**Kick-off: six-axis robot arm for loading circuit boards into test stations**

Contract electronics makers want to stop feeding their test stations by hand. They build their lines from stations of several makers and stand them close together. We will offer a compact floor-mounted six-axis arm with its board-handling tool. The control cabinet is a separate project.

Volume is 400 a year. We are a machine builder with a small hand-assembly shop. No part may need a dedicated steel mould or die.

**Work**
- Reach 800 mm from the waist axis to the wrist centre.
- Carry 6 kg at the flange face, arm stretched, with the board tool also fitted. Customers add cameras and fixtures there.
- Half a turn of the waist in 1 s, stretched and fully loaded; at least 150° each way from the front.
- Repeat within ±0.05 mm at the flange.
- Hold a tested and an untested board at once, up to 1 kg each, and release them separately. Station doorways are 120 mm high, and the board's centre lies 200 mm inside.

**Room and connections**
- Pedestal top 250 mm wide and 300 mm deep, sockets included; four M10 bolts on a 170 mm square, centred 120 mm behind the front edge.
- Everything up to the shoulder turns within a 350 mm circle.
- At most 45 kg with the tool.
- Tool flange to ISO 9409-1-31.5-4-M5.
- 200 V three-phase drives, 1.5 kW supply; air at 0.5 MPa through 6 mm tube.

**Safety and upkeep**
- To ISO 10218-1, a mechanical stop must halt the waist from full speed, with the arm stretched and loaded.
- No grease may reach the boards.
- After a long shutdown the arm must start without being referenced again.
- Cables are replaced on site with hand tools, without opening a gear unit.

---

**What the shoulder has to hold**

The worst static case with empty cups is the arm stretched level with 6 kg at the flange. I divide the reach into 35 mm from waist to shoulder, a 365 mm upper arm, and a 405 mm forearm set 35 mm off the elbow axis. Stretched, that gives 35 + 365 + √(405² + 35²) = 807 mm to the wrist centre. The last three axes meet there, which keeps the controller's arithmetic simple.

The flange face is 96 mm further on, so the payload alone asks 6 x 9.81 x 0.868 = 51 N m of the shoulder. I estimate another 84 N m for the links, drives and tool. That makes 135 N m, and every kilogram beyond the shoulder counts.

Repeatability chooses the gearing. At 903 mm from the waist, one arcminute of backlash is 0.26 mm, five times the allowance, so ordinary planetary gears are out. I use strain wave units with their own crossed roller bearings on all six axes. The shoulder gets a size 32 unit at 100:1, rated 137 N m. Its 600 W motor drives through a 26:22 belt and can give 1.91 x 100 x 26/22 x 0.7 = 158 N m, so the gear sets the limit.

Until boards are picked up, the other axes have more in hand:

| Axis | Motor | Reducer, rated | Needed, estimated |
|---|---|---|---|
| J3 elbow | 400 W | 67 N m | 58 N m |
| J4 forearm roll | 150 W | 34 N m | 11 N m |
| J5 wrist bend | 100 W | 15 N m | 9 N m |

J6 has the same motor and rating as J5. The waist is sized by acceleration. I estimate 13.6 kg m² with the arm stretched and loaded, rotors included. The reducer's 304 N m peak gives 22 rad/s², and 300°/s is reached in 0.23 s. Half a turn then takes π/5.24 + 0.23 = 0.83 s.

**Keeping the motors inside a narrow arm**

The obvious shoulder has motor and reducer in line. With the arm in the waist's middle plane, that stack ends 9 + 60 + 134 = 203 mm to one side, outside the 175 mm turning radius. Moving the arm sideways would make room, but it would put the load off the waist's plane. So the motor lies across the turret's foot and drives the reducer by a belt under the left cover. A thin ball bearing on a hollow stub carries the right side. Its outer ring floats by 0.4 mm, because the reducer's bearing already locates the link.

That belt is 15 mm wide. Peak motor torque pulls 6.7 / 0.0175 = 383 N, and the belt bears 28 x 15 = 420 N.

Elbow and wrist bend repeat the scheme. The elbow's motor sits 152 mm back along the upper arm. On the elbow axis its 1.6 kg would add 2.4 N m at the shoulder, which is all the margin there is. J6 has no belt: its motor lies in the wrist body and drives its reducer directly.

**Links without steel dies**

Each link is a hollow box with accurate seats. Die casting is excluded. Milling the upper arm from solid would start with a block of about 486 x 148 x 123 mm, or 24 kg, most of it chips. I choose sand castings in A356-T6, with walls of about 6 mm and covers of 4 mm. Draft is 1.3° on most link sides, and sand cores form the hollows.

The upper arm's shoulder and elbow seats on each side are milled in one set-up, which keeps the two axes parallel. Each reducer's housing and output centre in machined pilots. A diamond pin clocks each of the two, since a round pin beside a close pilot could bind.

Motor plates are laser-cut 6061, then bored. Their slots let the motors slide to tighten the belts, 2 mm each way and 1 mm at J4. Driven pulleys are turned 6061 with milled teeth. The bearing stubs are turned C45 with ground seats. None of these needs its own die.

**Twelve leads through a turning waist**

Five motor cables, five encoder cables, the valve lead and an air tube must pass the waist. Outside loops would catch on the stations, so they run through the joints. At the waist they pass an acetal tube of 31 mm bore, which keeps them off the spinning reducer bore. Those that go on cross the shoulder and elbow through the hollow stubs, away from the belts.

P-clips on every link give each joint from J1 to J5 its own free run. The waist has 480 mm for 170° each way, or 354°/m, against cable rated at 360°/m. At J5 the leads form a flat coil that only bends.

J1's and J4's endless belts surround the harness. In-line connectors in the base and upper arm let a new belt slide on along the bundle.

A small board behind a hatch in the connector plate carries a lithium cell for the encoders' turn counts. The cell is changed with the controller on, so that the counts are kept.

**Stopping a runaway waist**

At 5.24 rad/s the stretched arm carries ½ x 13.6 x 5.24² = 187 J. A pin that gives 2 mm would see a mean force of 93 kN. Polyurethane at roughly 1.3 J/cm³ would need 140 cm³. Behind the turret's ring the lid offers at most 29 x 144 mm, and at the pin's 14 mm height that is 58 cm³.

So the pin stands on a steel plate under the lid whose two bows bend for good. It has 28 mm of travel each way, which brings the mean force down to 6.7 kN. The plate is 10 mm S355, laser-cut and never hardened, because its yield strength sets the force. I estimate it absorbs 230 J. A strong batch of steel may push with 12.5 kN; that is 12.5 x 0.122 / (4 x 0.120) = 3.2 kN of shear at each foot bolt from the twist alone.

The motor, its plug and this plate stack up under the lid and lead to a base 218 mm high.

**Two boards through one doorway**

A 25 mm square aluminium bar carries a head with four 20 mm vacuum cups above and four below. Each side has its own ejector and valve half, so the boards release separately. Head and cups are 88 mm high. The cups' centre is 255 mm beyond the bar's foot, so the flange and wrist stay outside the station. With two 1 kg boards the bar sags about 0.05 mm; a 16 mm bar would sag six times as much.

At 0.8 bar of vacuum four cups pull 4 x 314 x 0.08 = 100 N. Stretched, a full-speed swing can drag a board sideways with about 41 N, and friction at 0.5 holds 45 N. That is too close, and a board that slips leaves at 6 m/s. So while a valve is on, the controller holds the waist to 240°/s and 17 rad/s². The board's centre is 1.175 m from the waist, and the drag falls to 1.175 x √(17.6² + 17²) = 29 N. Half a turn takes π/4.19 + 4.19/17 = 0.996 s, and asks (13.6 + 2 x 1.175²) x 17 = 278 N m of the reducer's 304 N m peak. Other axes that move at the same time add to the drag, so boards should still swing with the arm drawn in where there is room. If the grip test asks for a slower waist, half turns with boards will exceed 1 s.

**Building and servicing it**

The waist reducer and hub go into the base, and the turret is screwed on from below. The yield plate, J1 motor and connectors follow. The upper arm, elbow, forearm and wrist are added in turn, each with its reducer slid in from outside. The harness is pulled through at mid travel. Then belts are tightened, zeros set with gauge pins and keys, and covers closed. J2, J3 and J5 belts are reached under side covers, and J4's from behind the elbow.

**Against the brief**

- Reach: met, 807 mm.
- Payload: to be tested. I estimate 135 of 137 N m, and links 3% heavier would use up the margin, so they must be weighed. At 150 mm beyond the flange only 4.5 kg is allowed: with the tool that asks 4.5 x 9.81 x 0.246 + 3.4 = 14 N m of the wrist bend's 15. Both sums are for empty cups. Two 1 kg boards add 2 x 9.81 x 1.14 = 22 N m at the shoulder, so 6 kg with boards asks 157 N m: missed. The elbow would need 58 + 2 x 9.81 x 0.776 = 73 N m of its 67, and the wrist bend 6 x 9.81 x 0.096 + 3.4 + 2 x 9.81 x 0.369 = 16 N m of its 15. Would the buyer accept (137 - 84 - 22) / (9.81 x 0.868) = 3.6 kg at the flange face, less beyond it and less if the links turn out heavier than estimated, while boards are held, or should all three joints get larger, heavier gears, and the shoulder a stronger drive, since their weight takes it past its motor's 158 N m? The tool covers the flange's four threads, so a camera or fixture needs a plate between flange and tool.
- Half turn: 0.83 s calculated with empty cups and 0.996 s with boards held, both to be tested; a weaker grip than estimated would take the second past 1 s.
- Waist travel: met, 170° each way. The limit switch may take up to 20° of it, which at 300°/s gives it 20 / 300 = 0.067 s. Beyond 120° the controller holds the shoulder under 126° forward, to clear the base.
- Repeatability: to be tested.
- Boards: separate release met; grip to be tested, and so is the half turn of J6 that lays the upper board down, since the tool's tubes must follow it. The cups are of static-dissipative silicone, since plain silicone can charge a board and harm its chips; their path to earth leads through J6's bearing and is to be measured. If air or power fails, the lower board drops and the upper one lies loose on its cups: each vacuum line needs a check valve, and a vent to release the board.
- Doorway: met, 255 mm deep and 88 mm high, which leaves 32 mm for the boards' thickness and the lift.
- Pedestal: met, 211 x 267 mm with sockets, on the given bolts.
- Turning circle: met, within 145 mm radius.
- Mass: about 40 kg, to be weighed. There is no lifting eye; the arm is folded and slung.
- Flange and air connection: met, with four M5 threads on a 31.5 mm circle, a 40 mm pilot, and a push-in inlet for 6 mm tube.
- Supply: 200 V met. Lifting at full shoulder speed draws about 135 x 4.19 / 0.7 = 810 W, which is above its motor's 600 W rating and allowed only briefly; the whole cycle against 1.5 kW is to be tested. Speeding up the waist peaks at 304 x 5.24 / 0.7 = 2.3 kW, or 278 x 4.19 / 0.7 = 1.7 kW with boards: missed, unless capacitors in the cabinet's drives cover these peaks, which has to be worked out.
- Waist stop: missed as long as the drive can push on. With its torque cut off, the plate has 230 J against 187 J by estimate, or 187 + ½ x 2 x 6.16² = 225 J with two boards beside the 6 kg, to be tested. If the drive pushes on at its rated torque, the blow grows by 118 x 0.028 / 0.122 = 27 J, to 214 J with empty cups, but to 225 + 27 = 252 J with the boards, more than the plate takes. At its 304 N m peak even the first would be 257 J, so the drive's torque must be cut off, not just limited. Since the controller may be what failed, a limit switch ahead of the pin must do this by its own wires. Its place, its cam and the delay of switch and contactors have to be worked out; the delay sets how far ahead it trips, and may cost some of the 170°. The other axes have no mechanical stop; the controller limits them. A crash uses up plate, pin and slot cover, and loads the waist gear enough to need inspection.
- Grease: lip seals throughout, with O-rings at shoulder and elbow; to be tested. The harness is greased too, behind covers without gaskets; either these are added or a dry lubricant is found before release.
- Restart after shutdown: to be tested.
- Service: met in layout, with the gear units left closed. J6's cables end in a 22 mm hood and in connectors 20 and 22 mm wide, too wide for J4's 16.5 mm guide tube, so their crimp contacts go into the connectors after threading. J1's belt and the harness clips in the base are reached from below, so for these the arm must first come off its pedestal; the yield plate comes out through the rear opening.
- Volume and tooling: 400 a year without dedicated steel moulds or dies, met.

The harness works near its twist rating and remains a wearing part. The tool's tubes hang in a loop beside the wrist, where they can catch, and they limit J6's turn. Turret and upper arm castings may hide small shrink voids, so the first ones are X-rayed.

**Not yet in the model that follows**

- Limit switch at the waist: holds up release.
- Check valves and vents for the cups: hold up release.
- Cover gaskets, or a dry lubricant for the harness: hold up release.
- Payload with boards: holds up release until the buyer answers, since larger gears change the castings and the mass.

design.py (build123d, millimetres) builds the pieces and their assembly, and ends with product, the parts list, where each made piece names the folder of its shop programs. Its other words: bodies: what moves as one, the first standing still; joins: how the copies of a body hold; joints: a tree, each at 0 in the pose drawn; couples: gears, screws, belts and cables; cables: drawn only; order: each copy with the way it comes from, and how far; show: about six seconds of the product at work; stands: false if it is held, hung or bolted down; mounted: what a wall, door or bench holds; yearly: how many are made in a year; spec: the ratings, loads, sizes and flows of such a product; drives: what moves each axis; tools: tool points with their payload. Part 1 of 4:

FILE: design.py
"""Compact six-axis arm, 800 mm reach, 6 kg payload, with a bar tool and a valve set on the forearm.

Each link is drawn in its own frame: x forward or along the link, y to the left, z up.
Belts run on the left of the arm, the harness on the right.
"""
import cmath
import functools
import math
from collections import namedtuple

from build123d import *


# ---------------------------------------------------------------- axes
SHOULDER_X, SHOULDER_Z = 35, 340  # in the turret's frame
UPPER_ARM, ELBOW_OFFSET, FOREARM = 365, 35, 405
POSE = {"J1": 40, "J2": 60, "J3": -37, "J4": 0, "J5": -23, "J6": 0}  # from upper arm upright and forearm level
RANGE = {"J1": (-170, 170), "J2": (-100, 130), "J3": (-199, 57), "J4": (-170, 170), "J5": (-120, 120), "J6": (-360, 360)}
SPEED = {"J1": 300, "J2": 240, "J3": 300, "J4": 375, "J5": 375, "J6": 450}
PAYLOAD = 6

WALL, COVER_WALL, STOCK, DRAFT = 6, 4, 2.5, 1.3
GAP = 1.5  # between links that turn on each other
LEAD_IN, PILOT, SLIP = 0.5, 3, 0.04  # chamfer at a seat's mouth, length of a centring recess, play on a spigot
FLOAT = 0.4  # a support bearing's outer ring floats by this, since the reducer's bearing locates the link
TENSION = 2  # a motor slides this far each way to tighten its belt
CORE_PLAY = 1.5  # and then still keeps this from a cast wall
SLOT_WASHER = {3: (3.2, 9, 1), 4: (4.3, 12, 1.6), 5: (5.3, 15, 2)}  # DIN 7349, hardened; at full preload each bears on its slotted plate with 70 MPa
PITCH = {2.5: 0.45, 3: 0.5, 4: 0.7, 5: 0.8, 6: 1, 8: 1.25, 12: 1.75}  # ISO 261 coarse
CLEAR = {2.5: 2.9, 3: 3.4, 4: 4.5, 5: 5.5, 6: 6.6, 8: 9}  # ISO 273 medium
HEAD = {2.5: 4.5, 3: 5.5, 4: 7, 5: 8.5, 6: 10, 8: 13}  # ISO 4762
KEY = {2.5: 2, 3: 2.5, 4: 3, 5: 4, 6: 5, 8: 6}
DOWEL_LONG = {3: 8, 4: 10, 5: 12}  # ISO 2338 m6, half of it in each piece
# Beside a close pilot the pin is a diamond pin, which clocks but leaves the centre distance free by 0.075 each way
DIAMOND_PLAY, DIAMOND_LAND, DIAMOND_FLANK = 0.03, 0.2, 30  # its head's play in an H7 hole, each land's width as a part of the diameter, and the flanks' angle
PIN_STEP, PIN_END = 1, 0.5  # a shouldered pin's head is this much thicker than its shank, and ends this far from a floor, so the pin is shut in both ways

# ---------------------------------------------------------------- drives, all
Bolts = namedtuple("Bolts", "pcd count m")
# A reducer's z runs from its output face to its input end. Output, flange and input each have a bolt circle.
# Its grams are those of housing, flexspline and wave generator, with the input shaft, its bearings and its cover.
Reducer = namedtuple("Reducer", "name size ratio rated peak grams out_d out body flange_at flange_t flange_d flange case case_end length in_d into bore")
REDUCER = {
    "J1": Reducer("hollow", 32, 80, 118, 304, (2550, 600, 880), 97, Bolts(72, 12, 5), 115, 14, 11, 142, Bolts(132, 12, 5), 115, 57.5, 66, 54, Bolts(45, 6, 4), 36),
    "J2": Reducer("cup", 32, 100, 137, 333, (1950, 610, 640), 80, Bolts(55, 8, 8), 110, 52, 6.5, 130, Bolts(121, 12, 5), 96, 60, 64.5, 28, Bolts(18, 4, 4), 0),
    "J3": Reducer("cup", 25, 100, 67, 157, (860, 300, 340), 63, Bolts(42, 8, 6), 85, 42, 6.5, 102, Bolts(94, 12, 4), 76, 50.5, 54, 28, Bolts(18, 4, 4), 0),
    "J4": Reducer("hollow", 20, 80, 34, 74, (790, 225, 240), 62, Bolts(42, 8, 4), 74, 11, 8, 90, Bolts(84, 12, 3), 74, 44.5, 51.5, 32, Bolts(26.5, 6, 2.5), 21),
    "J5": Reducer("flat cup", 17, 80, 15, 29, (220, 90, 95), 40, Bolts(24, 6, 4), 60, 12, 4, 72, Bolts(66, 12, 3), 54, 19, 21.5, 20, Bolts(12, 4, 3), 0),
    "J6": Reducer("flat cup", 17, 80, 15, 29, (380, 140, 65), 56, Bolts(48, 8, 3), 66, 11.5, 8.5, 84, Bolts(73, 8, 3), 66, 24, 27, 16, None, 0),
}
OUT_PROUD = PILOT + 1  # the output face stands proud of the reducer's body
REDUCER_DOWEL = {"J1": 5, "J2": 5, "J3": 4, "J4": 3, "J5": 3, "J6": 3}  # one diamond pin clocks the flange and one the output
# Where the link's hole runs through, the flange's pin has a thicker shank of this length, shut in between the link's face and the floor of a blind hole
FLANGE_PIN_SHANK = {"J1": 5, "J2": 5, "J3": 5, "J5": 2.5}
OUT_DOWEL_R = {joint: unit.out.pcd / 2 for joint, unit in REDUCER.items()} | {"J5": 16.5}
# A servo motor's z = 0 is its flange face; brake and encoder lie in the same case. They are of the short series that is sold for robots, with the shaft's length to order.
Motor = namedtuple("Motor", "watts torque peak grams square length flange bolts pilot shaft reach plate")
MOTOR = {
    "600 W": Motor(600, 1.91, 6.7, 2000, 60, 134, 7, Bolts(70, 4, 5), 50, 14, 30, 6),
    "400 W": Motor(400, 1.27, 4.5, 1600, 60, 120, 7, Bolts(70, 4, 5), 50, 14, 22, 6),
    "150 W": Motor(150, 0.48, 1.7, 680, 40, 86, 5, Bolts(46, 2, 4), 30, 8, 14, 5),
    "100 W": Motor(100, 0.32, 1.1, 600, 40, 86, 5, Bolts(46, 2, 4), 30, 8, 14, 5),
}
MOTOR_OF = {"J1": "600 W", "J2": "600 W", "J3": "400 W", "J4": "150 W", "J5": "100 W", "J6": "100 W"}
MOTOR_CORNER, SHAFT_SHOULDER, HUB_PROUD = 4, 3, 0.5  # a hub is drawn against the shaft's shoulder, and stands proud of its end
# By shaft: the DIN 6885 key's width and length, the keyway's depth in shaft and hub, the end screw, and its washer's diameter and thickness
ShaftEnd = namedtuple("ShaftEnd", "key long sunk groove m screw washer thick")
SHAFT_END = {14: ShaftEnd(5, 16, 3, 2.3, 5, 16, 20, 3), 8: ShaftEnd(3, 8, 1.8, 1.4, 3, 10, 12, 2.4)}
# Latching plugs by motor frame, power and then encoder; neither enters the other's socket. The 60 frames take angled ones on the end cap, the 40 frames straight ones on the side.
Plug = namedtuple("Plug", "name long wide high rating")
PLUGS = {
    60: (Plug("Angled power plug", 22, 16, 12, "6 poles, 600 V 15 A"), Plug("Angled encoder plug", 16, 9, 10, "7 poles and screen, 50 V 1 A")),
    40: (Plug("Power plug", 8, 10, 12, "6 poles, 600 V 5 A"), Plug("Encoder plug", 6, 8, 12, "7 poles and screen, 50 V 1 A")),
}
CAP_SOCKETS, SIDE_SOCKETS = [(10, -13), (10, 13)], (49.5, 59)  # x and y on the end cap; distances behind the flange
PLUG_NOSE, LATCH, BARB = 4, 0.8, 0.4
SOCKET_PAD, PAD_AT, PAD_BOLTS, PAD_THREAD = 23, 54, Bolts(17, 2, 3), 6  # the side sockets lie in a square pad, this far behind the flange, with threads for a hood
MOTOR_TURN = {"J1": 270, "J2": 180, "J3": 270, "J4": 0, "J5": 90}  # turns the leads toward the harness
Belt = namedtuple("Belt", "pitch width face teeth driven driver")  # face: the pulleys' toothed width
# High-torque belts with glass cord bear 28 N a mm of width at a pitch of 5: 420 N on J2, whose motor pulls 383 N at most.
BELT = {"J1": Belt(5, 10, 12, 78, 40, 32), "J2": Belt(5, 15, 15, 70, 26, 22), "J3": Belt(5, 10, 12, 87, 26, 26), "J4": Belt(3, 6, 7, 53, 36, 28), "J5": Belt(3, 6, 7, 103, 30, 24)}
PULLEY_COLLAR = 2
EFFICIENCY = 0.7  # of belt and reducer together
# HTD 5M and 3M: pitch line over the tips, and belt's back; the groove's radius, depth and tip radius; the belt tooth's radius, height and root fillet
Tooth = namedtuple("Tooth", "land back groove depth tip crown high root")
TOOTH = {5: Tooth(0.57, 1.1, 1.6, 2.2, 0.5, 1.49, 2.06, 0.43), 3: Tooth(0.38, 0.8, 0.95, 1.3, 0.3, 0.86, 1.17, 0.25)}
FLANK = 6  # degrees by which each side of a groove opens
# A forked joint, in y: the hub's faces, the reducer's output face, the hub's web, and the ball bearing (61812, 61810, 61806) on its hollow stub.
Pivot = namedtuple("Pivot", "hub out web bearing stub_bore stub_d stub_t stub")
PIVOT = {
    "J2": Pivot(50, 9, 10, (60, 78, 10), 50, 102, 5, Bolts(91, 6, 5)),
    "J3": Pivot(49, 16, 8, (50, 65, 7), 42, 86, 4.5, Bolts(77, 6, 4)),
    "J5": Pivot(30, 26, 4.5, (30, 42, 7), 24, 60, 3, Bolts(53, 4, 3)),
}
SEAT = {joint: p.out + REDUCER[joint].flange_at for joint, p in PIVOT.items()}  # reducer's and stub's flanges seat here
FORK = {joint: p.hub + GAP for joint, p in PIVOT.items()}  # inner faces of the fork
STUB_TURN, STUB_TIGHT = {"J2": 0, "J3": 0.5, "J5": 0.5}, 0.02  # the bearing's seat is m6
STUB_SCREW = {"J2": "ISO4762", "J3": "ISO7380", "J5": "ISO10642"}  # J2's straddle the harness; the others have smooth heads, since it slides over them
SEALED, HUB_PLAY = ("J2", "J3"), 0.4  # greased O-rings between hub and reducer, and the play there; the other units have only their own lip seals
CORD, SQUEEZE, GROOVE_AT, GROOVE_WIDE = 2, 0.11, 2.5, 2.7  # the groove lies this far inside the hub's face
TUBE = {"J1": (31, 34, 46, 81), "J4": (16.5, 19, 28, 74)}  # guide tubes, which stand proud of the spinning pulleys: bore, outside, collar, length
TUBE_COLLAR = 2
# Zero references. With the right cover off, a gauge pin passes through reamed holes in both links: its diameter, its place along the moved link, and that link's way at zero.
ZERO_PIN = {"J2": (4, 55.5, Vector(0, 0, 1)), "J3": (3, 47, Vector(0, 0, -1)), "J5": (3, -33.5, Vector(1, 0, 0))}
ZERO_PIN_DEEP, J1_ZERO_PIN, J1_ZERO_Y = 4, 5, -89
ZERO_NOTCH = (5, 2.5, 3)  # at J4 and J6 a gauge key drops into two notches underneath: width, depth, length
# Cushioned P-clips anchor the harness on both sides of each joint: bore and screw. Each closes about 1 under its bundle, and the rubber lining takes that up.
CLIP = {
    "base power": (15, 4), "base signal": (11, 4), "turret": (20, 4),
    "heel power": (12, 4), "heel signal": (10, 4), "head power": (10, 4), "head signal": (9, 3), "union": (9, 3),
    "elbow": (14, 4), "forearm": (12, 4), "fork": (8, 3), "wrist": (8, 3), "tubes": (8, 3),
}
CLIP_BAND, CLIP_WIDE = 1, 10
# Latching in-line connectors part the harness in the base and under the upper arm's right cover, so that the endless belts of J1 and J4 come off over its ends.
BREAK = {
    "base power": Plug("Base power", 26, 20, 18, "30 poles, 600 V 15 A"), "base signal": Plug("Base signal", 24, 14, 18, "40 poles, 50 V 1 A"),
    "arm power": Plug("Arm power", 22, 11, 13, "18 poles, 600 V 5 A"), "arm signal": Plug("Arm signal", 20, 10, 13, "24 poles, 50 V 1 A"),
}
BREAK_DEEP, BREAK_FLOOR, BREAK_ROOF, BREAK_EAR = 12, 0.5, 3, (8, 2)  # the fixed half: length, walls under and over the plug, and its ear for an M3 screw
UNION = (9, 30)  # parts the air tube

# An outline is a row of circles (x, z, radius), taken anticlockwise and joined by tangents; a negative radius is a hollow.
# ---------------------------------------------------------------- base
BASE_TOP, BASE_R, BASE_REAR, BASE_HALF, BASE_LID, BASE_MOUTH = 218, 99, -139, 72, 7, 83
BASE_SEAM = BASE_TOP - 43  # the drafted column has the size of its plan at this height
BASE_PLAN = [(0, 0, BASE_R), (-80, BASE_HALF + 14, -14), (BASE_REAR + 2.5, BASE_HALF - 5, 5), (BASE_REAR + 2.5, 5 - BASE_HALF, 5), (-80, -BASE_HALF - 14, -14)]
FOOT, FOOT_HIGH, FOOT_PITCH, FOOT_HOLE, FOOT_SPOT = 210, 16, 170, 11, 18  # for four M10 bolts
FOOT_DOWELS = [(FOOT_PITCH / 2 + 11, y) for y in (-55, 55)]  # 6 H7
BASE_PANEL = (-114, -86, 80, 160, 2)  # sunk panel in each side: x from, to, z from, to, depth
J1_SEAT, J1_WEB, J1_WEB_REAR = 87, 12, -70.5
WINDOW_HALF, REAR_POST = 61, (11, 24)  # rear opening, and the posts beside it, which thicken toward their risers
BOTTOM_SCREWS = [(x, y) for x in (74, -74) for y in (74, -74)]
BOTTOM_PLATE = [(0, 0, 97), (74, 74, 8), (0, 0, 97), (-74, 74, 8), (-100, 78, -9), (-128, 61, 8), (-128, -61, 8), (-100, -78, -9), (-74, -74, 8), (0, 0, 97), (74, -74, 8)]
SHEET, PANEL = 3, 4  # bottom plate and connector plate
REAR_SCREWS = [(y, z) for y in (-65.5, 65.5) for z in (20, 100, 200)]
# Bayonet sockets to VG 95234, shell 28, and MIL-DTL-26482, shell 20: y and z, flange and its thickness, screws' square and thread, hole, barrel
Socket = namedtuple("Socket", "at flange thick square m hole barrel")
SOCKETS = {"power": Socket((-37, 150), 50.8, 4, 39.7, 4, 41.4, 46.7), "signal": Socket((43, 194), 36.5, 2.2, 29.4, 3, 29, 31.8)}
SOCKET_REAR = 8
AIR_INLET, AIR_INLET_REAR, EARTH_STUD = (-44, 18), 12, (-42, 50)
EARTH_RING, EARTH_NUT = 0.8, 3.2  # thickness of the lug and the washers on the stud, and of its nuts
BOARD_AT, BOARD, BOARD_HOLES, BOARD_POST = (44, 110), (24, 102, 1.6), [(-7, -46.5), (7, 46.5)], 5
HATCH, HATCH_WINDOW, HATCH_SCREWS = (34, 126), (27, 105), [(0, -57.5), (0, 57.5)]  # carries the backup board
BOARD_PLUG, BOARD_CELL = (2, -39), (0, -12)  # the lead to the signal socket, and the cell holder's plus
HOLDER_PEGS, HOLDER_PEG_D = [(-6, 2.75), (6, 49.23)], 2.64  # Keystone 2460, from its plus
# The J1 stop is to halt the stretched, loaded arm from full speed with the drive's torque cut off, which still needs a limit switch. Its pin stands on a steel yield plate under the lid, an absorber of 230 J, which is renewed with pin and slot cover after a crash.
STOP_X, STOP_D, STOP_HIGH = -122, 20, 14
STOP_M, STOP_SHOULDER_D, STOP_SHOULDER = 12, 16, 6  # the pin's thread, and its shoulder's diameter and length
STOP_STROKE, STOP_END_X, STOP_SLOT = 28, -119, 18  # the pin gives way round J1: its travel to each side, where that ends, and the width of its slot in the lid
SLOT_COVER_T, SLOT_COVER_RIM, SLOT_COVER_PLAY = 1, 2, 0.2  # a white strip closes the slot flush with the lid, and breaks out in a crash
STOP_TRACK = [(STOP_END_X, -STOP_STROKE, STOP_SLOT / 2), (0, 0, STOP_SLOT / 2 + STOP_X), (STOP_END_X, STOP_STROKE, STOP_SLOT / 2), (0, 0, STOP_SLOT / 2 - STOP_X)]
# The plate is a stiff tongue between two bows, which end in eyes. The bows stay elastic under the drive's peak, and bend for good under a blow
YIELD_T, YIELD_M, YIELD_SCREW = 10, 8, 30
YIELD_EYE_X, YIELD_EYE_Y, YIELD_EYE_R = -95, 50, 9
YIELD_BOW = [(-77, 17, -6), (-77, 36.5, -10), (YIELD_EYE_X, YIELD_EYE_Y, YIELD_EYE_R), (-75, 35, 21.5)]
YIELD_PLATE = [(STOP_X, 0, 12), *[(x, -y, r) for x, y, r in YIELD_BOW], (0, 0, -58), *YIELD_BOW[::-1]]
YIELD_LID, YIELD_LID_FRONT = 4, -48  # the lid is this thick over the plate, and as far forward as this
YIELD_Z = BASE_TOP - YIELD_LID - CORE_PLAY - YIELD_T
LUG_R, LUG_HALF, LUG_PAD_R, LUG_GRIP = 11, 32, 10, YIELD_SCREW - YIELD_T  # each eye is screwed from below to a pad on a lug, which flares into the side wall
LUG = [(YIELD_EYE_X, YIELD_EYE_Y, LUG_R), (YIELD_EYE_X + LUG_HALF, BASE_HALF - 2, 2), (YIELD_EYE_X - LUG_HALF, BASE_HALF - 2, 2)]
J1_PLATE = [(22, 46, 9), (-22, 46, 9), (-89, 49, 5), (-100, 38, -5), (-131, 28, 4), (-131, -28, 4), (-100, -38, -5), (-89, -49, 5), (-22, -46, 9), (22, -46, 9), (0, 0, 42)]
J1_SLOTS = [(x, y) for x in (-20, 20) for y in (-46, 46)]
BASE_CLIPS = {"base power": (-38, -38), "base signal": (-38, 38)}  # screws under the motor plate
BASE_BREAKS = {"base power": (-88, -34), "base signal": (-88, 34)}  # likewise

# ---------------------------------------------------------------- turret
RING_R, RING_Z, LEDGE_Z = 110, 184.5, 198
TURRET_LIFT = BASE_TOP + GAP - RING_Z  # of its frame over the floor
WAIST_R, WAIST_T, WAIST_NECK, WAIST_FLOOR, WAIST_PLAY = 98, 7, 53, 9, 0.2  # hub between the J1 reducer and the turret
WAIST_BOLTS, WAIST_RIB = Bolts(152, 12, 5), (69, 83, 202)  # screwed from below into a rib on the turret's floor: its radii and top
WAIST_DOWEL, WAIST_ACCESS = 5, 9.5  # the dowel lies opposite the zero pin; holes in the base's web let screws and driver through
HUB_R, CHEEK_R, CHEEK_SEAM = 60, 76, 80
CHEEK = [(SHOULDER_X, SHOULDER_Z, CHEEK_R), (330, 190, 398), (-60, 160, 8), (64, 160, 8), (190, 205, -118)]
SADDLE = [(150, 212, 9), (150, 430, 9), (-95, 430, 9), (-95, 279, 9), (-42, 258, -18), (5, 252, -24), (93, 223, 20)]
REAR_CONE, NOSE_CONE = (58, 284), (30, 254)  # the ring blends up to this radius and height
SADDLE_BLEND = 7  # between the saddle and the cheeks
HUB_ROOM = HUB_R + 5.5  # that blend is cleared to this radius about J2 for the upper arm's hub
DOG_R, DOG_HALF, DOG_TOP = 127, 9, 196  # meets the J1 stop 1 degree beyond each end of the range; J2's forward range ends just short of it
DOG_PLAN = [(98, -24, 2), (121, -DOG_HALF - 11, -11), (DOG_R + 8, 2 - DOG_HALF, 2), (DOG_R + 8, DOG_HALF - 2, 2), (121, DOG_HALF + 11, -11), (98, 24, 2)]
SHOULDER_CROWN = [(140, 0, 107, 104), (LEDGE_Z, 0, 107, 107), (245, 8, 105, 135), (290, 22, 100, 230), (340, 35, 96, 420), (385, 35, 93, 520), (428, 35, 90, 600)]  # z, x and y of the ridge, radius
SHOULDER_SCREWS = [(SHOULDER_X + 71 * math.cos(math.radians(a)), SHOULDER_Z + 71 * math.sin(math.radians(a))) for a in (-5, 76, 158)] + [(-50, 288), (-61, 207), (65, 207), (79, 266)]
SHOULDER_SCOOPS = [[(98, 307, 25), (66, 250, 8), (130, 235, 8), (135, 322, 8)], [(-30, 366, 12), (-80, 375, 8), (-95, 262, 8), (-52, 266, 14)]]
SHOULDER_SCOOP_Y = 88
J2_MOTOR_WAY = 243  # direction from the joint to its motor
J2_PLATE = [(-45, 211, 6), (28, 211, 6), (28, 258, 6), (-12, 283, 6), (-36, 283, 6), (-46, 258, 6)]
J2_SLOTS = [(25, 215), (25, 250), (-16, 281), (-34, 281)]
TURRET_CLIP = (51, 272)  # its screw in the right cheek

# ---------------------------------------------------------------- upper arm
HEAD_R, HEEL_X, HEEL_R, ARM_SEAM = 61.5, 216, 51.5, 74
ARM_COVER = [(HEEL_X, 0, HEEL_R), (292, -200, -150), (UPPER_ARM, 0, HEAD_R), (292, 200, -150)]
ARM = [(0, 0, HUB_R - 0.5), (118, -294, -250), *ARM_COVER, (HEEL_X, 0, HEEL_R), (118, 294, -250)]
ARM_TRUNK = [(-4, 47, 68), (40, 47, 59), (80, 47, 51), (120, 50, 49), (160, 58, 52), (200, 68, 56), (247, 73.5, 57)]  # x, half width, half depth
CROTCH, CROTCH_ROUND = 113, 14  # the elbow swings in a slot that ends this far from J3
CROTCH_BEVEL = 35  # from this far off the middle, the slot's front edge is bevelled for the rolled forearm
CROTCH_REAR_BEVEL = 49  # and its rear edge for the elbow housing's top
ARM_CROWN = [(155, 0, 88, 330), (220, 0, 90, 330), (290, 0, 90, 360), (365, 0, 89.5, 420), (435, 0, 87, 500)]  # x, z and y of the ridge, radius
ARM_SCREWS = [(HEEL_X - 46, 0), (UPPER_ARM + 56.5, 0)] + [(x, s * z) for x, z in ((HEEL_X, 46), (289, 45), (UPPER_ARM - 8, 56)) for s in (1, -1)]
ARM_SCOOP, ARM_SCOOP_Y = [(245, 47, 16), (300, 55, 24), (325, 85, 8), (218, 80, 8)], 82.5
ARM_BLANKS = [(287, -11), (287, 11)]  # spare M4 holes for a user's clip, closed by screws
J3_PLATE = [(188, -24, 7), (238, -36.5, 7), (266, -24, 7), (266, 24, 7), (238, 36.5, 7), (188, 24, 7)]
J3_SLOTS = [(238, -37), (262, -22), (262, 22), (238, 37)]
# Screws in the fork's right arm: the heel's clips end J2's run of the harness, the head's begin J3's, and the connectors lie still between them
ARM_CLIPS = {"heel power": (249, 36.5), "heel signal": (249, -35.5), "head power": (313, 35.5), "head signal": (313, -34), "union": (291, -9)}
HEEL_CLIPS = [spot for name, spot in ARM_CLIPS.items() if "heel" in name]
ARM_BREAKS = {"arm power": (280, 10), "arm signal": (280, -11)}

# ---------------------------------------------------------------- elbow housing
ELBOW_HALF, ELBOW_R, ELBOW_FRONT, ELBOW_TOP, ELBOW_WEB = 48, 51, 103, 88, 11
NECK_DEEP = 52
REAR_LEAN, REAR_SEAM = 20, 53  # the rear face leans forward, this far from J3
ELBOW = [(0, 0, ELBOW_R), (73, -47, -29), (ELBOW_FRONT, -14, 3), (ELBOW_FRONT, ELBOW_TOP - 3, 3), (-25, ELBOW_TOP - 3, 3), (-45, 19, 6.5)]
ELBOW_SIDE = [(0, 0, ELBOW_R + 2), (100, -66, -62), (200, -2, 3), (200, 73, 3), (-70, 78, 3)]  # the flat of each side
REAR_COVER = [(-40, 7, 7), (40, 7, 7), (40, 59, 7), (33, 68, 7), (-33, 68, 7), (-40, 59, 7)]  # across, and up the rear face
REAR_CROWN = [(-6, 0, 9, 700), (30, 0, 13, 700), (60, 0, 12.5, 700), (84, 0, 6, 700)]
ELBOW_SCREWS = [(-42, 9), (42, 9), (0, 72)]
J4_MOTOR_WAY, J4_TENSION = 52, 1  # seen from behind, about the J4 axis; the slots end before the two pulleys meet
J4_PLATE = [(31.5, -1, 7), (35.5, 8, 4), (35.5, 34, 4), (28.5, 41, 4), (-8, 41, 4), (-24, 22, 7), (-8.5, 16, -8), (1.5, 14.5, 1.5), (0, 0, -12.5)]  # its notch shows the belt's upper span
J4_SLOTS = [(31.5, -1), (-6.5, 31.5), (-24, 22)]
# The plate lies on a horseshoe on the reducer's cover, whose inside follows the belt's back and so holds the loop open toward the motor
J4_SEAT_D, J4_SEAT_T, J4_SEAT_GRIP, J4_SEAT_BOLTS, J4_BELT_PLAY = 73, 18, 10, Bolts(60, 5, 3), 1
J4_NOSE = 5.5  # the cone on the motor's pulley that leads it into the loop
# The elbow's clip is on an angle, which is screwed to a pad in the rear face
ANGLE_LEG, ANGLE_T, ANGLE_WIDE, ANGLE_UP = 30, 4, 14, 21
ANGLE_SCREWS, ANGLE_CLIP, ELBOW_CLIP_RISE = (12, 23), 24, 30  # from the angle's corner; degrees by which the harness climbs through the clip
J4_STAGGER = 0.5  # each pulley's flange runs this clear of the other's teeth

# ---------------------------------------------------------------- forearm, wrist and tool
NECK_X, NECK_HALF = ELBOW_FRONT + 1, 48.5
J4_OUT, J4_WEB = ELBOW_FRONT + REDUCER["J4"].flange_at + REDUCER["J4"].flange_t, 8
FORK_R, FORK_SEAM, FORK_COVER_X, FORK_CROTCH, FORK_BEVEL = 46, 45, 145, 330, 9.5
FORK_HOLLOW = (360, 4, 40)  # between the cover screws, the bevel is hollowed where the wrist's collar ends its swing: place, depth, radius
FOREARM_SIDE = [(NECK_X + 1, 3 - NECK_DEEP, 3), (FOREARM, 0, FORK_R + 1), (NECK_X + 1, NECK_DEEP - 3, 3)]
FORK_FLAT = [(185, -338, -300), (310, 0, FORK_R), (FOREARM, 0, FORK_R), (310, 0, FORK_R), (185, 338, -300)]
FORK_COVER = [(FORK_COVER_X + 5.5, -32.5, 5), *FORK_FLAT, (FORK_COVER_X + 5.5, 32.5, 5)]
FORK_RAMP = [(100, 48.5), (222, 48.5), (262, 61.5), (470, 61.5)]  # x and y of the cover's face
FORK_SCREWS = [(FOREARM + 40.5, 0)] + [(x, s * z) for x, z in ((190, 31), (330, 40.5), (FOREARM, 40.5)) for s in (1, -1)]
J5_PLATE = [(274, -19, 6), (324, -27, 6), (324, 27, 6), (274, 19, 6)]
J5_SLOTS = [(321, -25), (321, 25)]
FOREARM_CLIP, FORK_CLIP, TUBE_CLIP = (203, -23.5), (348, -15), (392, 15)  # screws in a post on the floor, in the fork's right arm and in its cover
POST_Y, POST_T = -25, 8  # that post's face and thickness
CAP_HOLE = 50  # the driver reaches the J4 output through the crotch
TOP_PORTS, TOP_PAD = {"air": (250, -6), "lead": (286, -6)}, NECK_DEEP - 3.5  # x, y on top of the forearm
ELBOW_OUT, ELBOW_TURN = Vector(14, 0, 9), 40  # the mouth of a swivel elbow there, and how far it is turned to the left
WRIST_R, WRIST_FRONT, WRIST_HUB = 43, 64, 36
WRIST_BODY = [(0, -42), (22, -41.5), (33, -36), (38, -24), (41, 0), (WRIST_R - 0.5, 61), (0, 61)]  # radius, x
WRIST_COLLAR = [(0, 45), (28, 45), (WRIST_R, 61), (WRIST_R, WRIST_FRONT + STOCK), (0, WRIST_FRONT + STOCK)]
J6_OUT = WRIST_FRONT + REDUCER["J6"].flange_t + REDUCER["J6"].flange_at
J6_PLATE_T, J6_PLATE_BOLTS = 6, Bolts(55, 4, 3)
J6_REGISTER, J6_REGISTER_PLAY, J6_PLATE_PLAY = 62, 0.01, 0.4  # the motor flange's rim is centred on the reducer, H6 on h5, and stays clear of the wrist's bore
# J6's plugs are potted in a hood that reaches out through the J5 stub. Its head is a grip, carries the wrist's clip, and is the drum for J5's coil of cable
HOOD_R, HOOD_NECK, HOOD_HIGH, HOOD_POTTING = 11.2, 23, 34, 0.15
HOOD_HEAD, HOOD_SHELF = [(0, 0, 12.5), (-9, 16.5, 6)], (-5.5, 4.5)
HOOD_WELL, HOOD_DUCTS = [(4.5, 0, 2.5), (-7, 0, 2.5)], [[(-8.5, 1, 2), (-10, 17, 2.5)], [(-2, 17, 3), (-10, 17, 3)]]
COIL_R, COIL_INNER_R, COIL_BOW = 31, 22, 46  # its outer turn, its inner half turn, and its bow toward the elbow, which takes up what J5 unwinds
# Tool flange to ISO 9409-1-31.5-4-M5
FLANGE_D, FLANGE_T, ISO_PILOT, ISO_PILOT_T, ISO_RECESS, ISO_BOLTS, ISO_DOWEL = 66, 8, 40, 4, 20, Bolts(31.5, 4, 5), 5
ISO_PILOT_PLAY = 0.02  # the pilot lies in the middle of h8
ADAPTER_D, ADAPTER_T, BAR_FOOT_D, BAR_FOOT_T, BAR_BOLTS = 62, 14, 56, 8, Bolts(46, 4, 4)
ADAPTER_RIM = 2  # centres the bar's foot
TOOL_PIN = (9, 14)  # lengths of shank and head of the diamond pin that clocks the adapter and the bar's foot
BAR, BAR_LENGTH, BAR_SCREWS = 25, 223, [(0, -6), (0, 6)]
BAR_DOWEL, BAR_DOWELS = 3, [(-8, 0), (8, 0)]  # a round and a diamond pin in each end
BAR_PIN = (4.5, BAR_FOOT_T - PIN_END)  # lengths of that diamond pin's shank and head
BAR_CLIPS, BAR_CLIP_Y = (45, 150), 9  # screws in its left face
HEAD_LONG, HEAD_HIGH, HEAD_WIDE, HEAD_FLANGE, HEAD_DUCT = 64, 52, 60, 12, 19  # vacuum head: a web between two manifolds
CUPS_AT, CUPS_ACROSS = (10, 54), (-22, 22)
VALVE_PLATE = [(293, -30, 5), (380, -30, 5), (380, 28, 5), (293, 28, 5)]
VALVE_SHEET = 4
VALVE_POSTS = [(x, z) for x in (322, 350) for z in (-28, -2)]
# Valve and ejectors on their plate: places in x and z, sizes, and their two screws from there
VALVES, VALVE_BOX, VALVE_HOLES = [(343, 18)], (64, 28, 17), [(-20, 0), (20, 0)]
VALVE_PLUGS = [(305, 29), (381, 29)]
VALVE_PORTS = {  # along the forearm, up and out from the valve's foot, and the way that each looks
    "supply": ((-8, -4, VALVE_BOX[2]), (0, 0, 1)),
    "upper cups": ((18, VALVE_BOX[1] / 2, 9), (0, 1, 0)),
    "lower cups": ((-10, -VALVE_BOX[1] / 2, 9), (0, -1, 0)),
}
EJECTORS, EJECTOR_BOX, EJECTOR_HOLES = [(298, -16), (372, -20)], (22, 44, 17), [(0, -2), (0, 14)]
EJECTOR_PORTS = (-10, 6)  # vacuum and supply; opposite them lie a plugged gauge port and the exhaust
TIES = [((247, 56, 50), (0.6, -0.4, 0.7)), ((285, 38, 66), (1, -0.3, 0.1)), ((316, 8, 65), (0.4, -1, -0.1))]  # each holds two tubes together: its place, and their way there
TIE_BAND, TIE_HEAD, TIE_TAIL, TIE_INSIDE = (2.5, 1), (4.7, 3.6), 2, 3.6

# ================================================================ shapes that the pieces share
X, Y, Z = Vector(1, 0, 0), Vector(0, 1, 0), Vector(0, 0, 1)


def tangents(circles, inset=0.0):
    """For each circle of an outline: centre, signed radius, and the points where the outline comes on and goes off."""
    rings = [(complex(x, z), r - inset if r < 0 else max(r - inset, 1)) for x, z, r in circles]
    outward = []
    for (a, ra), (b, rb) in zip(rings, rings[1:] + rings[:1]):
        lean = math.asin((ra - rb) / abs(b - a))
        outward.append((b - a) / abs(b - a) * complex(math.sin(lean), -math.cos(lean)))
    return [(c, r, c + r * outward[k - 1], c + r * outward[k]) for k, (c, r) in enumerate(rings)]


def xy(point):
    return point.real, point.imag


def outline(circles, inset=0.0):
    arcs, edges = tangents(circles, inset), []
    for (c, r, on, off), following in zip(arcs, arcs[1:] + arcs[:1]):
        edges += [Edge.make_tangent_arc(xy(on), xy(1j * (on - c) / r), xy(off)), Edge.make_line(xy(off), xy(following[2]))]
    return Wire(edges)


def box_outline(x0, x1, z0, z1, r):
    return [(x0 + r, z0 + r, r), (x1 - r, z0 + r, r), (x1 - r, z1 - r, r), (x0 + r, z1 - r, r)]


def side(y):
    return Plane.XZ.offset(-y)


def level(z):
    return Plane.XY.offset(z)


def facing(at, way):
    return Plane(at, x_dir=Y if abs(way.X) > 0.5 else X, z_dir=way)


def slab(circles, y0, y1, inset=0.0, draft=0.0, seam=None, plane=side):
    """An outline drawn out from y0 to y1. It has its size at the seam (y1 if none), and narrows by the draft toward y1."""
    seam, slope = y1 if seam is None else seam, math.tan(math.radians(draft)) * (1 if y1 > y0 else -1)
    return Solid.make_loft([plane(y) * outline(circles, inset + (y - seam) * slope) for y in (y0, y1)], ruled=True)


def both(half):
    return half + half.mirror(Plane.XZ)


def block(x0, x1, y0, y1, z0, z1):
    return Solid.make_box(x1 - x0, y1 - y0, z1 - z0, Plane((x0, y0, z0)))


def spun(profile, at=(0, 0, 0), way=Z):
    """A profile of (radius, height) turned about the line through a point."""
    plane = facing(at, way)
    return Solid.revolve(Face(Wire.make_polygon([plane.from_local_coords((r, 0, h)) for r, h in profile])), 360, Axis(at, way))


def drum(r, y0, y1, x=0.0, z=0.0, draft=0.0):
    """A round boss across the link from y0 to y1."""
    return spun([(0, y0), (r + abs(y1 - y0) * math.tan(math.radians(draft)), y0), (r, y1), (0, y1)], (x, 0, z), Y)


def bosses(points, r, y0, y1, draft=0.0):
    return [drum(r, y0, y1, x, z, draft) for x, z in points]


def on_side(y, points):
    return [Vector(x, y, z) for x, z in points]


def circle_of(bolts, at, way, turn=0.5):
    """The holes of a bolt circle, set off from the frame's x by this part of their spacing."""
    spots = [cmath.rect(bolts.pcd / 2, 2 * math.pi * (k + turn) / bolts.count) for k in range(bolts.count)]
    return [facing(at, way).from_local_coords(xy(p)) for p in spots]


def crown(rows, drop=0.0, upright=False):
    """The solid under a cover's crowned face: arcs lofted along x, or along z if upright."""
    sections, half = [], 95
    for station, ridge, y, r in rows:
        sag = r - math.sqrt(r * r - half**2)
        a, top, b, c, d = [(u, v, station) if upright else (station, v, u) for u, v in ((ridge - half, y - drop - sag), (ridge, y - drop), (ridge + half, y - drop - sag), (ridge + half, -40), (ridge - half, -40))]
        sections.append(Wire([Edge.make_three_point_arc(a, top, b), Edge.make_line(b, c), Edge.make_line(c, d), Edge.make_line(d, a)]))
    return Solid.make_loft(sections)


def dome(circles, seam, top, edge, inset=0.0):
    """A cover's body: its outline drawn up from well under the seam to the crown, with the edge between them rounded."""
    body = (slab(circles, seam - 30, seam + 32, inset, draft=5, seam=seam) & top).solid()
    face = max((f for f in body.faces() if f.center().Y > seam), key=lambda f: f.area)
    return body.fillet(edge, face.edges())


def above(y):
    return block(-300, 600, y, y + 100, -300, 600)


def trunk(rows, inset=0.0, full=5):
    """A loft along x through full, rounded sections."""
    sections = []
    for x, wide, deep in rows:
        turns = [math.radians(a) for a in (0, 1.5, 10, 27, 45, 63, 80, 88.5)]
        quarter = [((wide - inset) * math.cos(t) ** (2 / full), (deep - inset) * math.sin(t) ** (2 / full)) for t in turns] + [(0, deep - inset)]
        half = [(y, -z) for y, z in quarter[:0:-1]] + quarter
        sections.append(Wire([Edge.make_spline([Vector(x, s * y, s * z) for y, z in half], [s * Y, -s * Y], parameters=list(range(len(half)))) for s in (1, -1)]))
    return Solid.make_loft(sections)


# ================================================================ machined features
# Each cuts the part that is being built, from points on a face and against that face's outward way, and is kept in CUTS for the programs.
Cut = namedtuple("Cut", "kind name points way sizes")
CUTS = []


def cut_round(profile, points, way):
    add([spun(profile, p, way) for p in points], mode=Mode.SUBTRACT)


def faced(name, circles, plane, high=STOCK + 2):
    """Takes off all that stands within an outline above a plane."""
    CUTS.append(Cut("face", name, [plane.origin], plane.z_dir, dict(circles=circles, plane=plane, high=high)))
    add(slab(circles, 0, high, plane=plane.offset), mode=Mode.SUBTRACT)


def pocket(name, circles, plane, high):
    """A pocket with upright walls whose floor is the plane."""
    CUTS.append(Cut("pocket", name, [plane.origin], plane.z_dir, dict(circles=circles, plane=plane, high=high)))
    add(slab(circles, 0, high, plane=plane.offset), mode=Mode.SUBTRACT)


def bore(name, at, way, d, depth, seat=False, cored=None):
    """A milled round recess, cast with the diameter cored; a seat is finished to H7 and has a lead-in."""
    CUTS.append(Cut("bore", name, [Vector(at)], way, dict(d=d, depth=depth, seat=seat, cored=d - 2 * STOCK if cored is None else cored)))
    mouth = [(d / 2, -LEAD_IN), (d / 2 + LEAD_IN, 0)] if seat else [(d / 2, 0)]
    cut_round([(0, 0), (0, -depth), (d / 2, -depth), *mouth], [at], way)


def drilled(name, points, way, d, depth, kind="drill"):
    """Plain holes; kind "flat" has a flat floor, "ream" is H7."""
    CUTS.append(Cut(kind, name, points, way, dict(d=d, depth=depth)))
    cut_round([(0, 0), (d / 2, 0), (d / 2, -depth), (0, -depth)], points, way)


def grooved(name, at, way, hole, d, width):
    """A groove in a hole's wall, from a point inward."""
    CUTS.append(Cut("groove", name, [Vector(at)], way, dict(hole=hole, d=d, width=width)))
    cut_round([(0, 0), (d / 2, 0), (d / 2, -width), (0, -width)], [at], way)


def zero_notch(at, way, r):
    """In the lower edge of a face, r under its middle."""
    (wide, deep, long), plane = ZERO_NOTCH, facing(Vector(at) - way * ZERO_NOTCH[2], way)
    edge = sorted(math.copysign(1, plane.y_dir.Z + plane.y_dir.Y) * v for v in (deep - r, -r - 5))
    pocket("zero notch", box_outline(-wide / 2, wide / 2, *edge, 2), plane, long)


def dowel_hole(at, way, r, d, depth=None):
    """On a face's x axis, between two screws; without a depth it is blind."""
    drilled("dowel hole", [facing(at, way).from_local_coords((r, 0))], way, d, depth or DOWEL_LONG[d] / 2 + 1, "ream")


def tapped(name, points, way, m, depth, through=False):
    """Threads at their major diameter; a blind one has the tap drill's hole below it."""
    deeper = depth + 2 * PITCH[m]
    CUTS.append(Cut("tap", name, points, way, dict(m=m, depth=depth, deeper=deeper, through=through)))
    below = [(0, -depth)] if through else [((m - PITCH[m]) / 2, -depth), ((m - PITCH[m]) / 2, -deeper), (0, -deeper)]
    cut_round([(0, 0), (m / 2, 0), (m / 2, -depth), *below], points, way)


def sunk(name, seats, way, m, grip, high):
    """Counterbored holes for cap screws, given by the seats of their heads."""
    drilled(f"{name}, counterbores", [p + way * high for p in seats], way, HEAD[m] + 1, high, "flat")
    drilled(name, seats, way, CLEAR[m], grip + 0.5)


def notched(name, seats, way, m, grip, high, edge):
    """As sunk, but a seat within 6 of the edge opens out through it."""
    outward = {p: edge.closest_points(p - way * grip)[0] - (p - way * grip) for p in seats}
    near, d = [p for p in seats if outward[p].length < 6], 2 * math.ceil(HEAD[m] / 2 + 0.2)
    ends = [p + outward[p].normalized() * (d + 5) for p in near]
    CUTS.append(Cut("notch", f"{name}, notches", near, way, dict(d=d, high=high, ends=ends)))
    add([slab([(p.X, p.Z, d / 2), (q.X, q.Z, d / 2)], p.Y, p.Y + high) for p, q in zip(near, ends)], mode=Mode.SUBTRACT)
    if len(near) < len(seats):
        drilled(f"{name}, counterbores", [p + way * high for p in seats if p not in near], way, HEAD[m] + 1, high, "flat")
    drilled(name, [p - way * grip for p in seats], -way, CLEAR[m], grip + 0.5)


def countersunk(name, points, way, m, grip):
    """For ISO 10642 heads, 2.24 d across."""
    drilled(name, points, way, CLEAR[m], grip + 0.5)
    CUTS.append(Cut("sink", f"{name}, countersinks", points, way, dict(d=2.3 * m)))
    cut_round([(0, 0), (1.15 * m, 0), (0, -1.15 * m)], points, way)


def turned_to(circles, way):
    """A side outline for the plane that looks this way."""
    return [(x, -z, r) for x, z, r in circles[::-1]] if way.Y > 0 else circles


def grown(circles, by):
    return [(x, z, r + by) for x, z, r in circles]


def belt_radii(belt):
    return [teeth * belt.pitch / (2 * math.pi) for teeth in (belt.driven, belt.driver)]


def centres(belt):
    """The distance between the pulleys at which the belt is tight."""
    (r1, r2), c = belt_radii(belt), belt.teeth * belt.pitch / 3
    for _ in range(20):
        a = math.asin((r1 - r2) / c)
        c = (belt.teeth * belt.pitch - r1 * (math.pi + 2 * a) - r2 * (math.pi - 2 * a)) / (2 * math.cos(a))
    return c


# Where each belt's motor stands, in the plane of its plate
MOTOR_AT = {
    "J1": (-centres(BELT["J1"]), 0),
    "J2": xy(complex(SHOULDER_X, SHOULDER_Z) + cmath.rect(centres(BELT["J2"]), math.radians(J2_MOTOR_WAY))),
    "J3": (UPPER_ARM - centres(BELT["J3"]), 0),
    "J4": xy(cmath.rect(centres(BELT["J4"]), math.radians(J4_MOTOR_WAY))),
    "J5": (FOREARM - centres(BELT["J5"]), 0),
}

PLATE = {"J1": (J1_PLATE, J1_SLOTS, 5, 0), "J2": (J2_PLATE, J2_SLOTS, 5, J2_MOTOR_WAY), "J3": (J3_PLATE, J3_SLOTS, 4, 0), "J4": (J4_PLATE, J4_SLOTS, 3, J4_MOTOR_WAY), "J5": (J5_PLATE, J5_SLOTS, 4, 0)}  # outline, slots, screw, slots' direction
J4_SEAT_SCREWS = [xy(cmath.rect(J4_SEAT_BOLTS.pcd / 2, math.radians(J4_MOTOR_WAY + 360 * k / J4_SEAT_BOLTS.count))) for k in range(1, J4_SEAT_BOLTS.count)]
AXLE = {"J2": (SHOULDER_X, SHOULDER_Z), "J3": (UPPER_ARM, 0), "J5": (FOREARM, 0)}  # on the forked link


def motor_window(joint, y0, y1):
    (x, z), half = MOTOR_AT[joint], MOTOR[MOTOR_OF[joint]].square / 2 + TENSION + CORE_PLAY
    return slab(box_outline(x - half, x + half, z - half, z + half, 7), y0, y1)


def fork_cores(joint):
    """The cast holes in the two arms of a fork."""
    return [drum(REDUCER[joint].body / 2 - STOCK, 5, SEAT[joint] + 5, *AXLE[joint]), drum(PIVOT[joint].bearing[1] / 2 + 1 - STOCK, -SEAT[joint] - 5, -5, *AXLE[joint])]


def fork_seats(joint, seam):
    """Seats for the reducer and the motor plate in a fork's left arm, and for the bearing stub in its right."""
    unit, pivot, (x, z), seat = REDUCER[joint], PIVOT[joint], AXLE[joint], SEAT[joint]
    web, (plate, slots, m, _) = seat - FORK[joint], PLATE[joint]
    bore("reducer flange seat", (x, seam, z), Y, unit.flange_d + 1, seam - seat, cored=0)
    pocket("motor plate seat", turned_to(grown(plate, TENSION + 0.5), Y), facing((0, seat, 0), Y), seam - seat)
    bore("reducer pilot", (x, seat, z), Y, unit.body, web + 0.5, seat=True)
    tapped("reducer screws", circle_of(unit.flange, (x, seat, z), Y), Y, unit.flange.m, web + 0.5, through=True)
    dowel_hole((x, seat, z), Y, unit.flange.pcd / 2, REDUCER_DOWEL[joint], web + 0.5)
    tapped("motor plate screws", on_side(seat, slots), Y, m, web + 2, through=True)
    bore("stub flange seat", (x, -seam, z), -Y, pivot.stub_d + 1, seam - seat, cored=0)
    bore("stub pilot", (x, -seat, z), -Y, pivot.bearing[1] + 2, web + 0.5, seat=True)
    tapped("stub screws", circle_of(pivot.stub, (x, -seat, z), -Y, STUB_TURN[joint]), -Y, pivot.stub.m, web + 0.5, through=True)
    pin, r, way = ZERO_PIN[joint]
    drilled("zero pin hole", [Vector(x, -seat - STOCK, z) + way * r], -Y, pin, web + STOCK + 0.5, "ream")


def clip_seat(joint, spots, m):
    """Threads for the harness's clips and connectors in the fork's right arm."""
    tapped("harness screws", on_side(-SEAT[joint] - STOCK, spots), -Y, m, SEAT[joint] + STOCK - FORK[joint] + 0.5, through=True)


def hub_cores(joint):
    """The cast holes in a hub: for the reducer's body, through the web, and for the bearing."""
    unit, pivot = REDUCER[joint], PIVOT[joint]
    return [drum((unit.body + HUB_PLAY) / 2 - STOCK, pivot.out + PILOT + STOCK, pivot.hub + 6), drum(unit.out.pcd / 2 - 1.5 * unit.out.m, -pivot.hub, pivot.hub), drum(pivot.bearing[1] / 2 - 2 - STOCK, -pivot.hub - 6, pivot.out - pivot.web - STOCK)]


def hub_seats(joint, r):
    """A hub's two faces, the seat of the reducer's output on its web, and the bearing's seat opposite."""
    unit, pivot = REDUCER[joint], PIVOT[joint]
    inner, (_, bearing, wide) = pivot.out - pivot.web, pivot.bearing
    for way in (Y, -Y):
        faced("hub face", [(-1, 0, r), (1, 0, r)], facing(way * pivot.hub, way))
    room = unit.body + (HUB_PLAY if joint in SEALED else 2)
    bore("room for the reducer", Y * pivot.hub, Y, room, pivot.hub - pivot.out - PILOT, seat=joint in SEALED, cored=0)
    if joint in SEALED:
        grooved("O-ring groove", Y * (pivot.hub - GROOVE_AT), Y, room, unit.body + 2 * CORD * (1 - SQUEEZE), GROOVE_WIDE)
    bore("output pilot", Y * (pivot.out + PILOT), Y, unit.out_d, PILOT, seat=True, cored=0)
    dowel_hole(Y * pivot.out, Y, OUT_DOWEL_R[joint], REDUCER_DOWEL[joint], pivot.web + 0.5)
    drilled("output screws", circle_of(unit.out, Y * pivot.out, Y), Y, CLEAR[unit.out.m], pivot.web + STOCK + 0.5)
    bore("way to the output screws", -Y * pivot.hub, -Y, bearing - 4, pivot.hub + inner, cored=0)
    bore("bearing seat", -Y * pivot.hub, -Y, bearing, wide + (3 if joint == "J5" else FLOAT), seat=True, cored=bearing - 4)  # J5's runs out into the motor's tunnel
    drilled("zero pin hole", [X * ZERO_PIN[joint][1] - Y * pivot.hub], -Y, ZERO_PIN[joint][0], ZERO_PIN_DEEP, "ream")


def cover_seats(points, seam, m, depth, around):
    """The flat rim on each side of a link, and the threads for its cover."""
    for way in (Y, -Y):
        faced("cover rim", turned_to(around, way), facing(way * seam, way), 5)
        tapped("cover screws", on_side(way.Y * seam, points), way, m, depth)

# ================================================================ links: each is its skin less its cores, then machined
@functools.cache
def base_skin():
    foot = slab(box_outline(-FOOT / 2, FOOT / 2, -FOOT / 2, FOOT / 2, 16), -STOCK, FOOT_HIGH, draft=2, plane=level)
    return foot + slab(BASE_PLAN, -STOCK, BASE_TOP + STOCK, draft=1.1, seam=BASE_SEAM, plane=level)


@functools.cache
def base_room():
    roof, rear = BASE_TOP - YIELD_LID, BASE_REAR - 10
    room = slab([(0, 0, BASE_R), (-76, BASE_HALF + 16, -16), (BASE_REAR + 12, BASE_HALF - 9, 9), (BASE_REAR + 12, 9 - BASE_HALF, 9), (-76, -BASE_HALF - 16, -16)], -STOCK - 1, roof, WALL, 0.5, BASE_SEAM, plane=level)
    room -= slab([(rear, -10, 2), (BASE_REAR + REAR_POST[0] - 2, -10, 2), (BASE_REAR + REAR_POST[1] - 2, BASE_TOP, 2), (rear, BASE_TOP, 2)], -100, 100)
    room += block(rear, -80, -WINDOW_HALF, WINDOW_HALF, -STOCK - 1, roof)
    room -= block(J1_WEB_REAR, 120, -120, 120, J1_SEAT - J1_WEB, J1_SEAT + STOCK)
    room -= block(YIELD_LID_FRONT, 120, -120, 120, BASE_TOP - BASE_LID, BASE_TOP)
    room -= both(slab(LUG, YIELD_Z - LUG_GRIP - STOCK, YIELD_Z - CORE_PLAY, plane=level))
    room -= [spun([(0, -STOCK), (LUG_PAD_R, -STOCK), (LUG_PAD_R, STOCK), (0, STOCK)], eye) for eye in yield_eyes(YIELD_Z)]
    return room + spun([(0, 30), (REDUCER["J1"].case / 2 - STOCK, 30), (REDUCER["J1"].case / 2 - STOCK, 120), (BASE_MOUTH, 120), (BASE_MOUTH, BASE_TOP + 6), (0, BASE_TOP + 6)])


def yield_eyes(z):
    return [Vector(YIELD_EYE_X, y, z) for y in (-YIELD_EYE_Y, YIELD_EYE_Y)]


def make_base():
    unit, (x0, x1, z0, z1, sunk_by) = REDUCER["J1"], BASE_PANEL
    feet = [Vector(x, y, 0) * FOOT_PITCH / 2 for x in (1, -1) for y in (1, -1)]
    seat_half, seat_end = YIELD_EYE_Y + YIELD_EYE_R + YIELD_T / 2, YIELD_EYE_X + LUG_R
    with BuildPart() as base:
        add(base_skin())
        add(base_room(), mode=Mode.SUBTRACT)
        faced("foot", box_outline(BASE_REAR - 12, 115, -115, 115, 5), facing((0, 0, 0), -Z))
        pocket("bottom plate recess", grown(BOTTOM_PLATE, 0.5), facing(Z * (SHEET + 0.5), -Z), SHEET + 0.5)
        tapped("bottom plate screws", [Vector(x, y, SHEET + 0.5) for x, y in BOTTOM_SCREWS], -Z, 4, 8.5)
        drilled("foot bolts", feet, -Z, FOOT_HOLE, FOOT_HIGH + 0.5)
        drilled("foot dowels", [Vector(x, y, 0) for x, y in FOOT_DOWELS], -Z, 6, FOOT_HIGH + 0.5, "ream")
        drilled("yield plate spot faces", yield_eyes(YIELD_Z - LUG_GRIP - STOCK - 1), -Z, FOOT_SPOT, STOCK + 1, "flat")
        drilled("yield plate screws", yield_eyes(YIELD_Z - LUG_GRIP), -Z, CLEAR[YIELD_M], LUG_GRIP + STOCK + 0.5)
        faced("top", box_outline(BASE_REAR - 8, 105, -105, 105, 5), level(BASE_TOP))
        bore("reducer flange seat", Z * (J1_SEAT + STOCK + 1), Z, unit.flange_d + 3, STOCK + 1, cored=unit.case - 2 * STOCK)
        bore("reducer pilot", Z * J1_SEAT, Z, unit.case, J1_WEB + 0.5, seat=True)
        tapped("reducer screws", circle_of(unit.flange, Z * J1_SEAT, Z), Z, unit.flange.m, J1_WEB + 0.5, through=True)
        dowel_hole(Z * J1_SEAT, Z, unit.flange.pcd / 2, REDUCER_DOWEL["J1"], J1_WEB + 0.5)
        drilled("ways to the waist screws", [p.rotate(Axis.Z, POSE["J1"]) for p in circle_of(WAIST_BOLTS, Z * (J1_SEAT - J1_WEB), -Z)], -Z, WAIST_ACCESS, J1_WEB + STOCK + 0.5, "flat")
        drilled("zero pin hole", [Vector(0, J1_ZERO_Y, BASE_TOP)], Z, J1_ZERO_PIN, BASE_LID + 0.5, "ream")
        pocket("slot cover recess", grown(STOP_TRACK, SLOT_COVER_RIM + SLOT_COVER_PLAY), level(BASE_TOP - SLOT_COVER_T), SLOT_COVER_T)
        pocket("stop slot", STOP_TRACK, level(BASE_TOP - YIELD_LID - SLOT_COVER_T), YIELD_LID)
        drilled("foot spot faces", [p + Z * (FOOT_HIGH + 1) for p in feet], Z, FOOT_SPOT, 3, "flat")
        faced("rear face", box_outline(-85, 85, -8, BASE_TOP + 8, 5), Plane(X * BASE_REAR, x_dir=-Y, z_dir=-X), 8)
        tapped("connector plate screws", [Vector(BASE_REAR, y, z) for y, z in REAR_SCREWS], -X, 4, 8)
        pocket("yield plate seats", box_outline(-seat_half, seat_half, YIELD_Z, YIELD_Z + YIELD_T + 0.5, YIELD_T / 2), Plane(X * seat_end, x_dir=-Y, z_dir=-X), seat_end - BASE_REAR)
        for way in (Y, -Y):
            pocket("side panel", turned_to(box_outline(x0, x1, z0, z1, 3.5), way), facing(way * (BASE_HALF + 1 - sunk_by), way), 5)
    return base.part


def cone_blend(top, inset=0.0):
    r, z = top
    return spun([(0, LEDGE_Z - 1), (RING_R - 2 - inset, LEDGE_Z - 1), (r - inset, z), (0, z)])


def turret_dog():
    side_view = [(94, RING_Z - 0.5, 2), (DOG_R - 2, RING_Z - 0.5, 2), (DOG_R - 2, DOG_TOP - 2, 2), (94, DOG_TOP + 1, 2)]
    return both(slab(side_view, 0, 30, draft=DRAFT, seam=0)) & slab(DOG_PLAN, RING_Z - 10, DOG_TOP + 10, plane=level)


def turret_ring():
    ring = spun([(0, RING_Z - 10), (RING_R, RING_Z - 10), (RING_R, LEDGE_Z - 4), (RING_R - 10, LEDGE_Z + 7), (0, LEDGE_Z + 7)])
    return ring & both(slab(box_outline(-130, 130, RING_Z - STOCK, LEDGE_Z + 1.5, 5), 0, RING_R + 1, draft=DRAFT))


@functools.cache
def turret_skin():
    """As cast, with the room between the cheeks still filled."""
    wide = CHEEK_SEAM + STOCK
    cheeks = both(slab(CHEEK, 0, wide, draft=DRAFT, seam=CHEEK_SEAM)) & block(-150, 150, -150, 150, LEDGE_Z - 3, 450)
    blends = [cone_blend(REAR_CONE) & block(-150, -20, -wide + 1, wide - 1, 0, 450), cone_blend(NOSE_CONE) & block(20, 150, -wide + 1, wide - 1, 0, 450)]
    return cheeks + blends + turret_ring() + turret_dog()


@functools.cache
def turret_gap(inset=0.0, half=FORK["J2"]):
    """The room between the cheeks, down to the saddle and the nose."""
    gap = slab(SADDLE, 0, half, inset, draft=DRAFT, seam=0)
    gap = gap.fillet(SADDLE_BLEND, gap.faces().sort_by(Axis.Y)[-1].edges())
    return both(gap) - cone_blend(NOSE_CONE, -2 * inset) + drum(HUB_ROOM - inset, -half, half, *AXLE["J2"])


@functools.cache
def turret_room():
    wide, web, roof = CHEEK_SEAM + STOCK + 1, SEAT["J2"] + STOCK, RING_Z + WAIST_T - STOCK
    room = both(slab(CHEEK, 0, wide, WALL, DRAFT, CHEEK_SEAM)) + [cone_blend(REAR_CONE, WALL + 1) & block(-150, -20, -70, 70, 0, 262), cone_blend(NOSE_CONE, WALL + 4) & block(20, 150, -50, 50, 0, 262)]
    room &= block(-150, 150, -150, 150, LEDGE_Z + 1, 450)
    inner, outer, top = WAIST_RIB
    room -= spun([(inner - 3, LEDGE_Z), (outer + 3, LEDGE_Z), (outer, top), (inner, top)])
    room -= [turret_gap(-WALL, web), block(-150, 150, FORK["J2"] + 0.5, web - 0.2, 0, 300), *bosses(SHOULDER_SCREWS, 5.5, web - 3, wide + 1), *bosses(SHOULDER_SCREWS, 5.5, -wide - 1, 3 - web)]
    return room + [motor_window("J2", -wide + 1, web + 2), *fork_cores("J2"), spun([(0, RING_Z - 10), (WAIST_R - STOCK, RING_Z - 10), (WAIST_R - STOCK, roof), (50, roof), (50, LEDGE_Z + 3), (0, LEDGE_Z + 3)])]
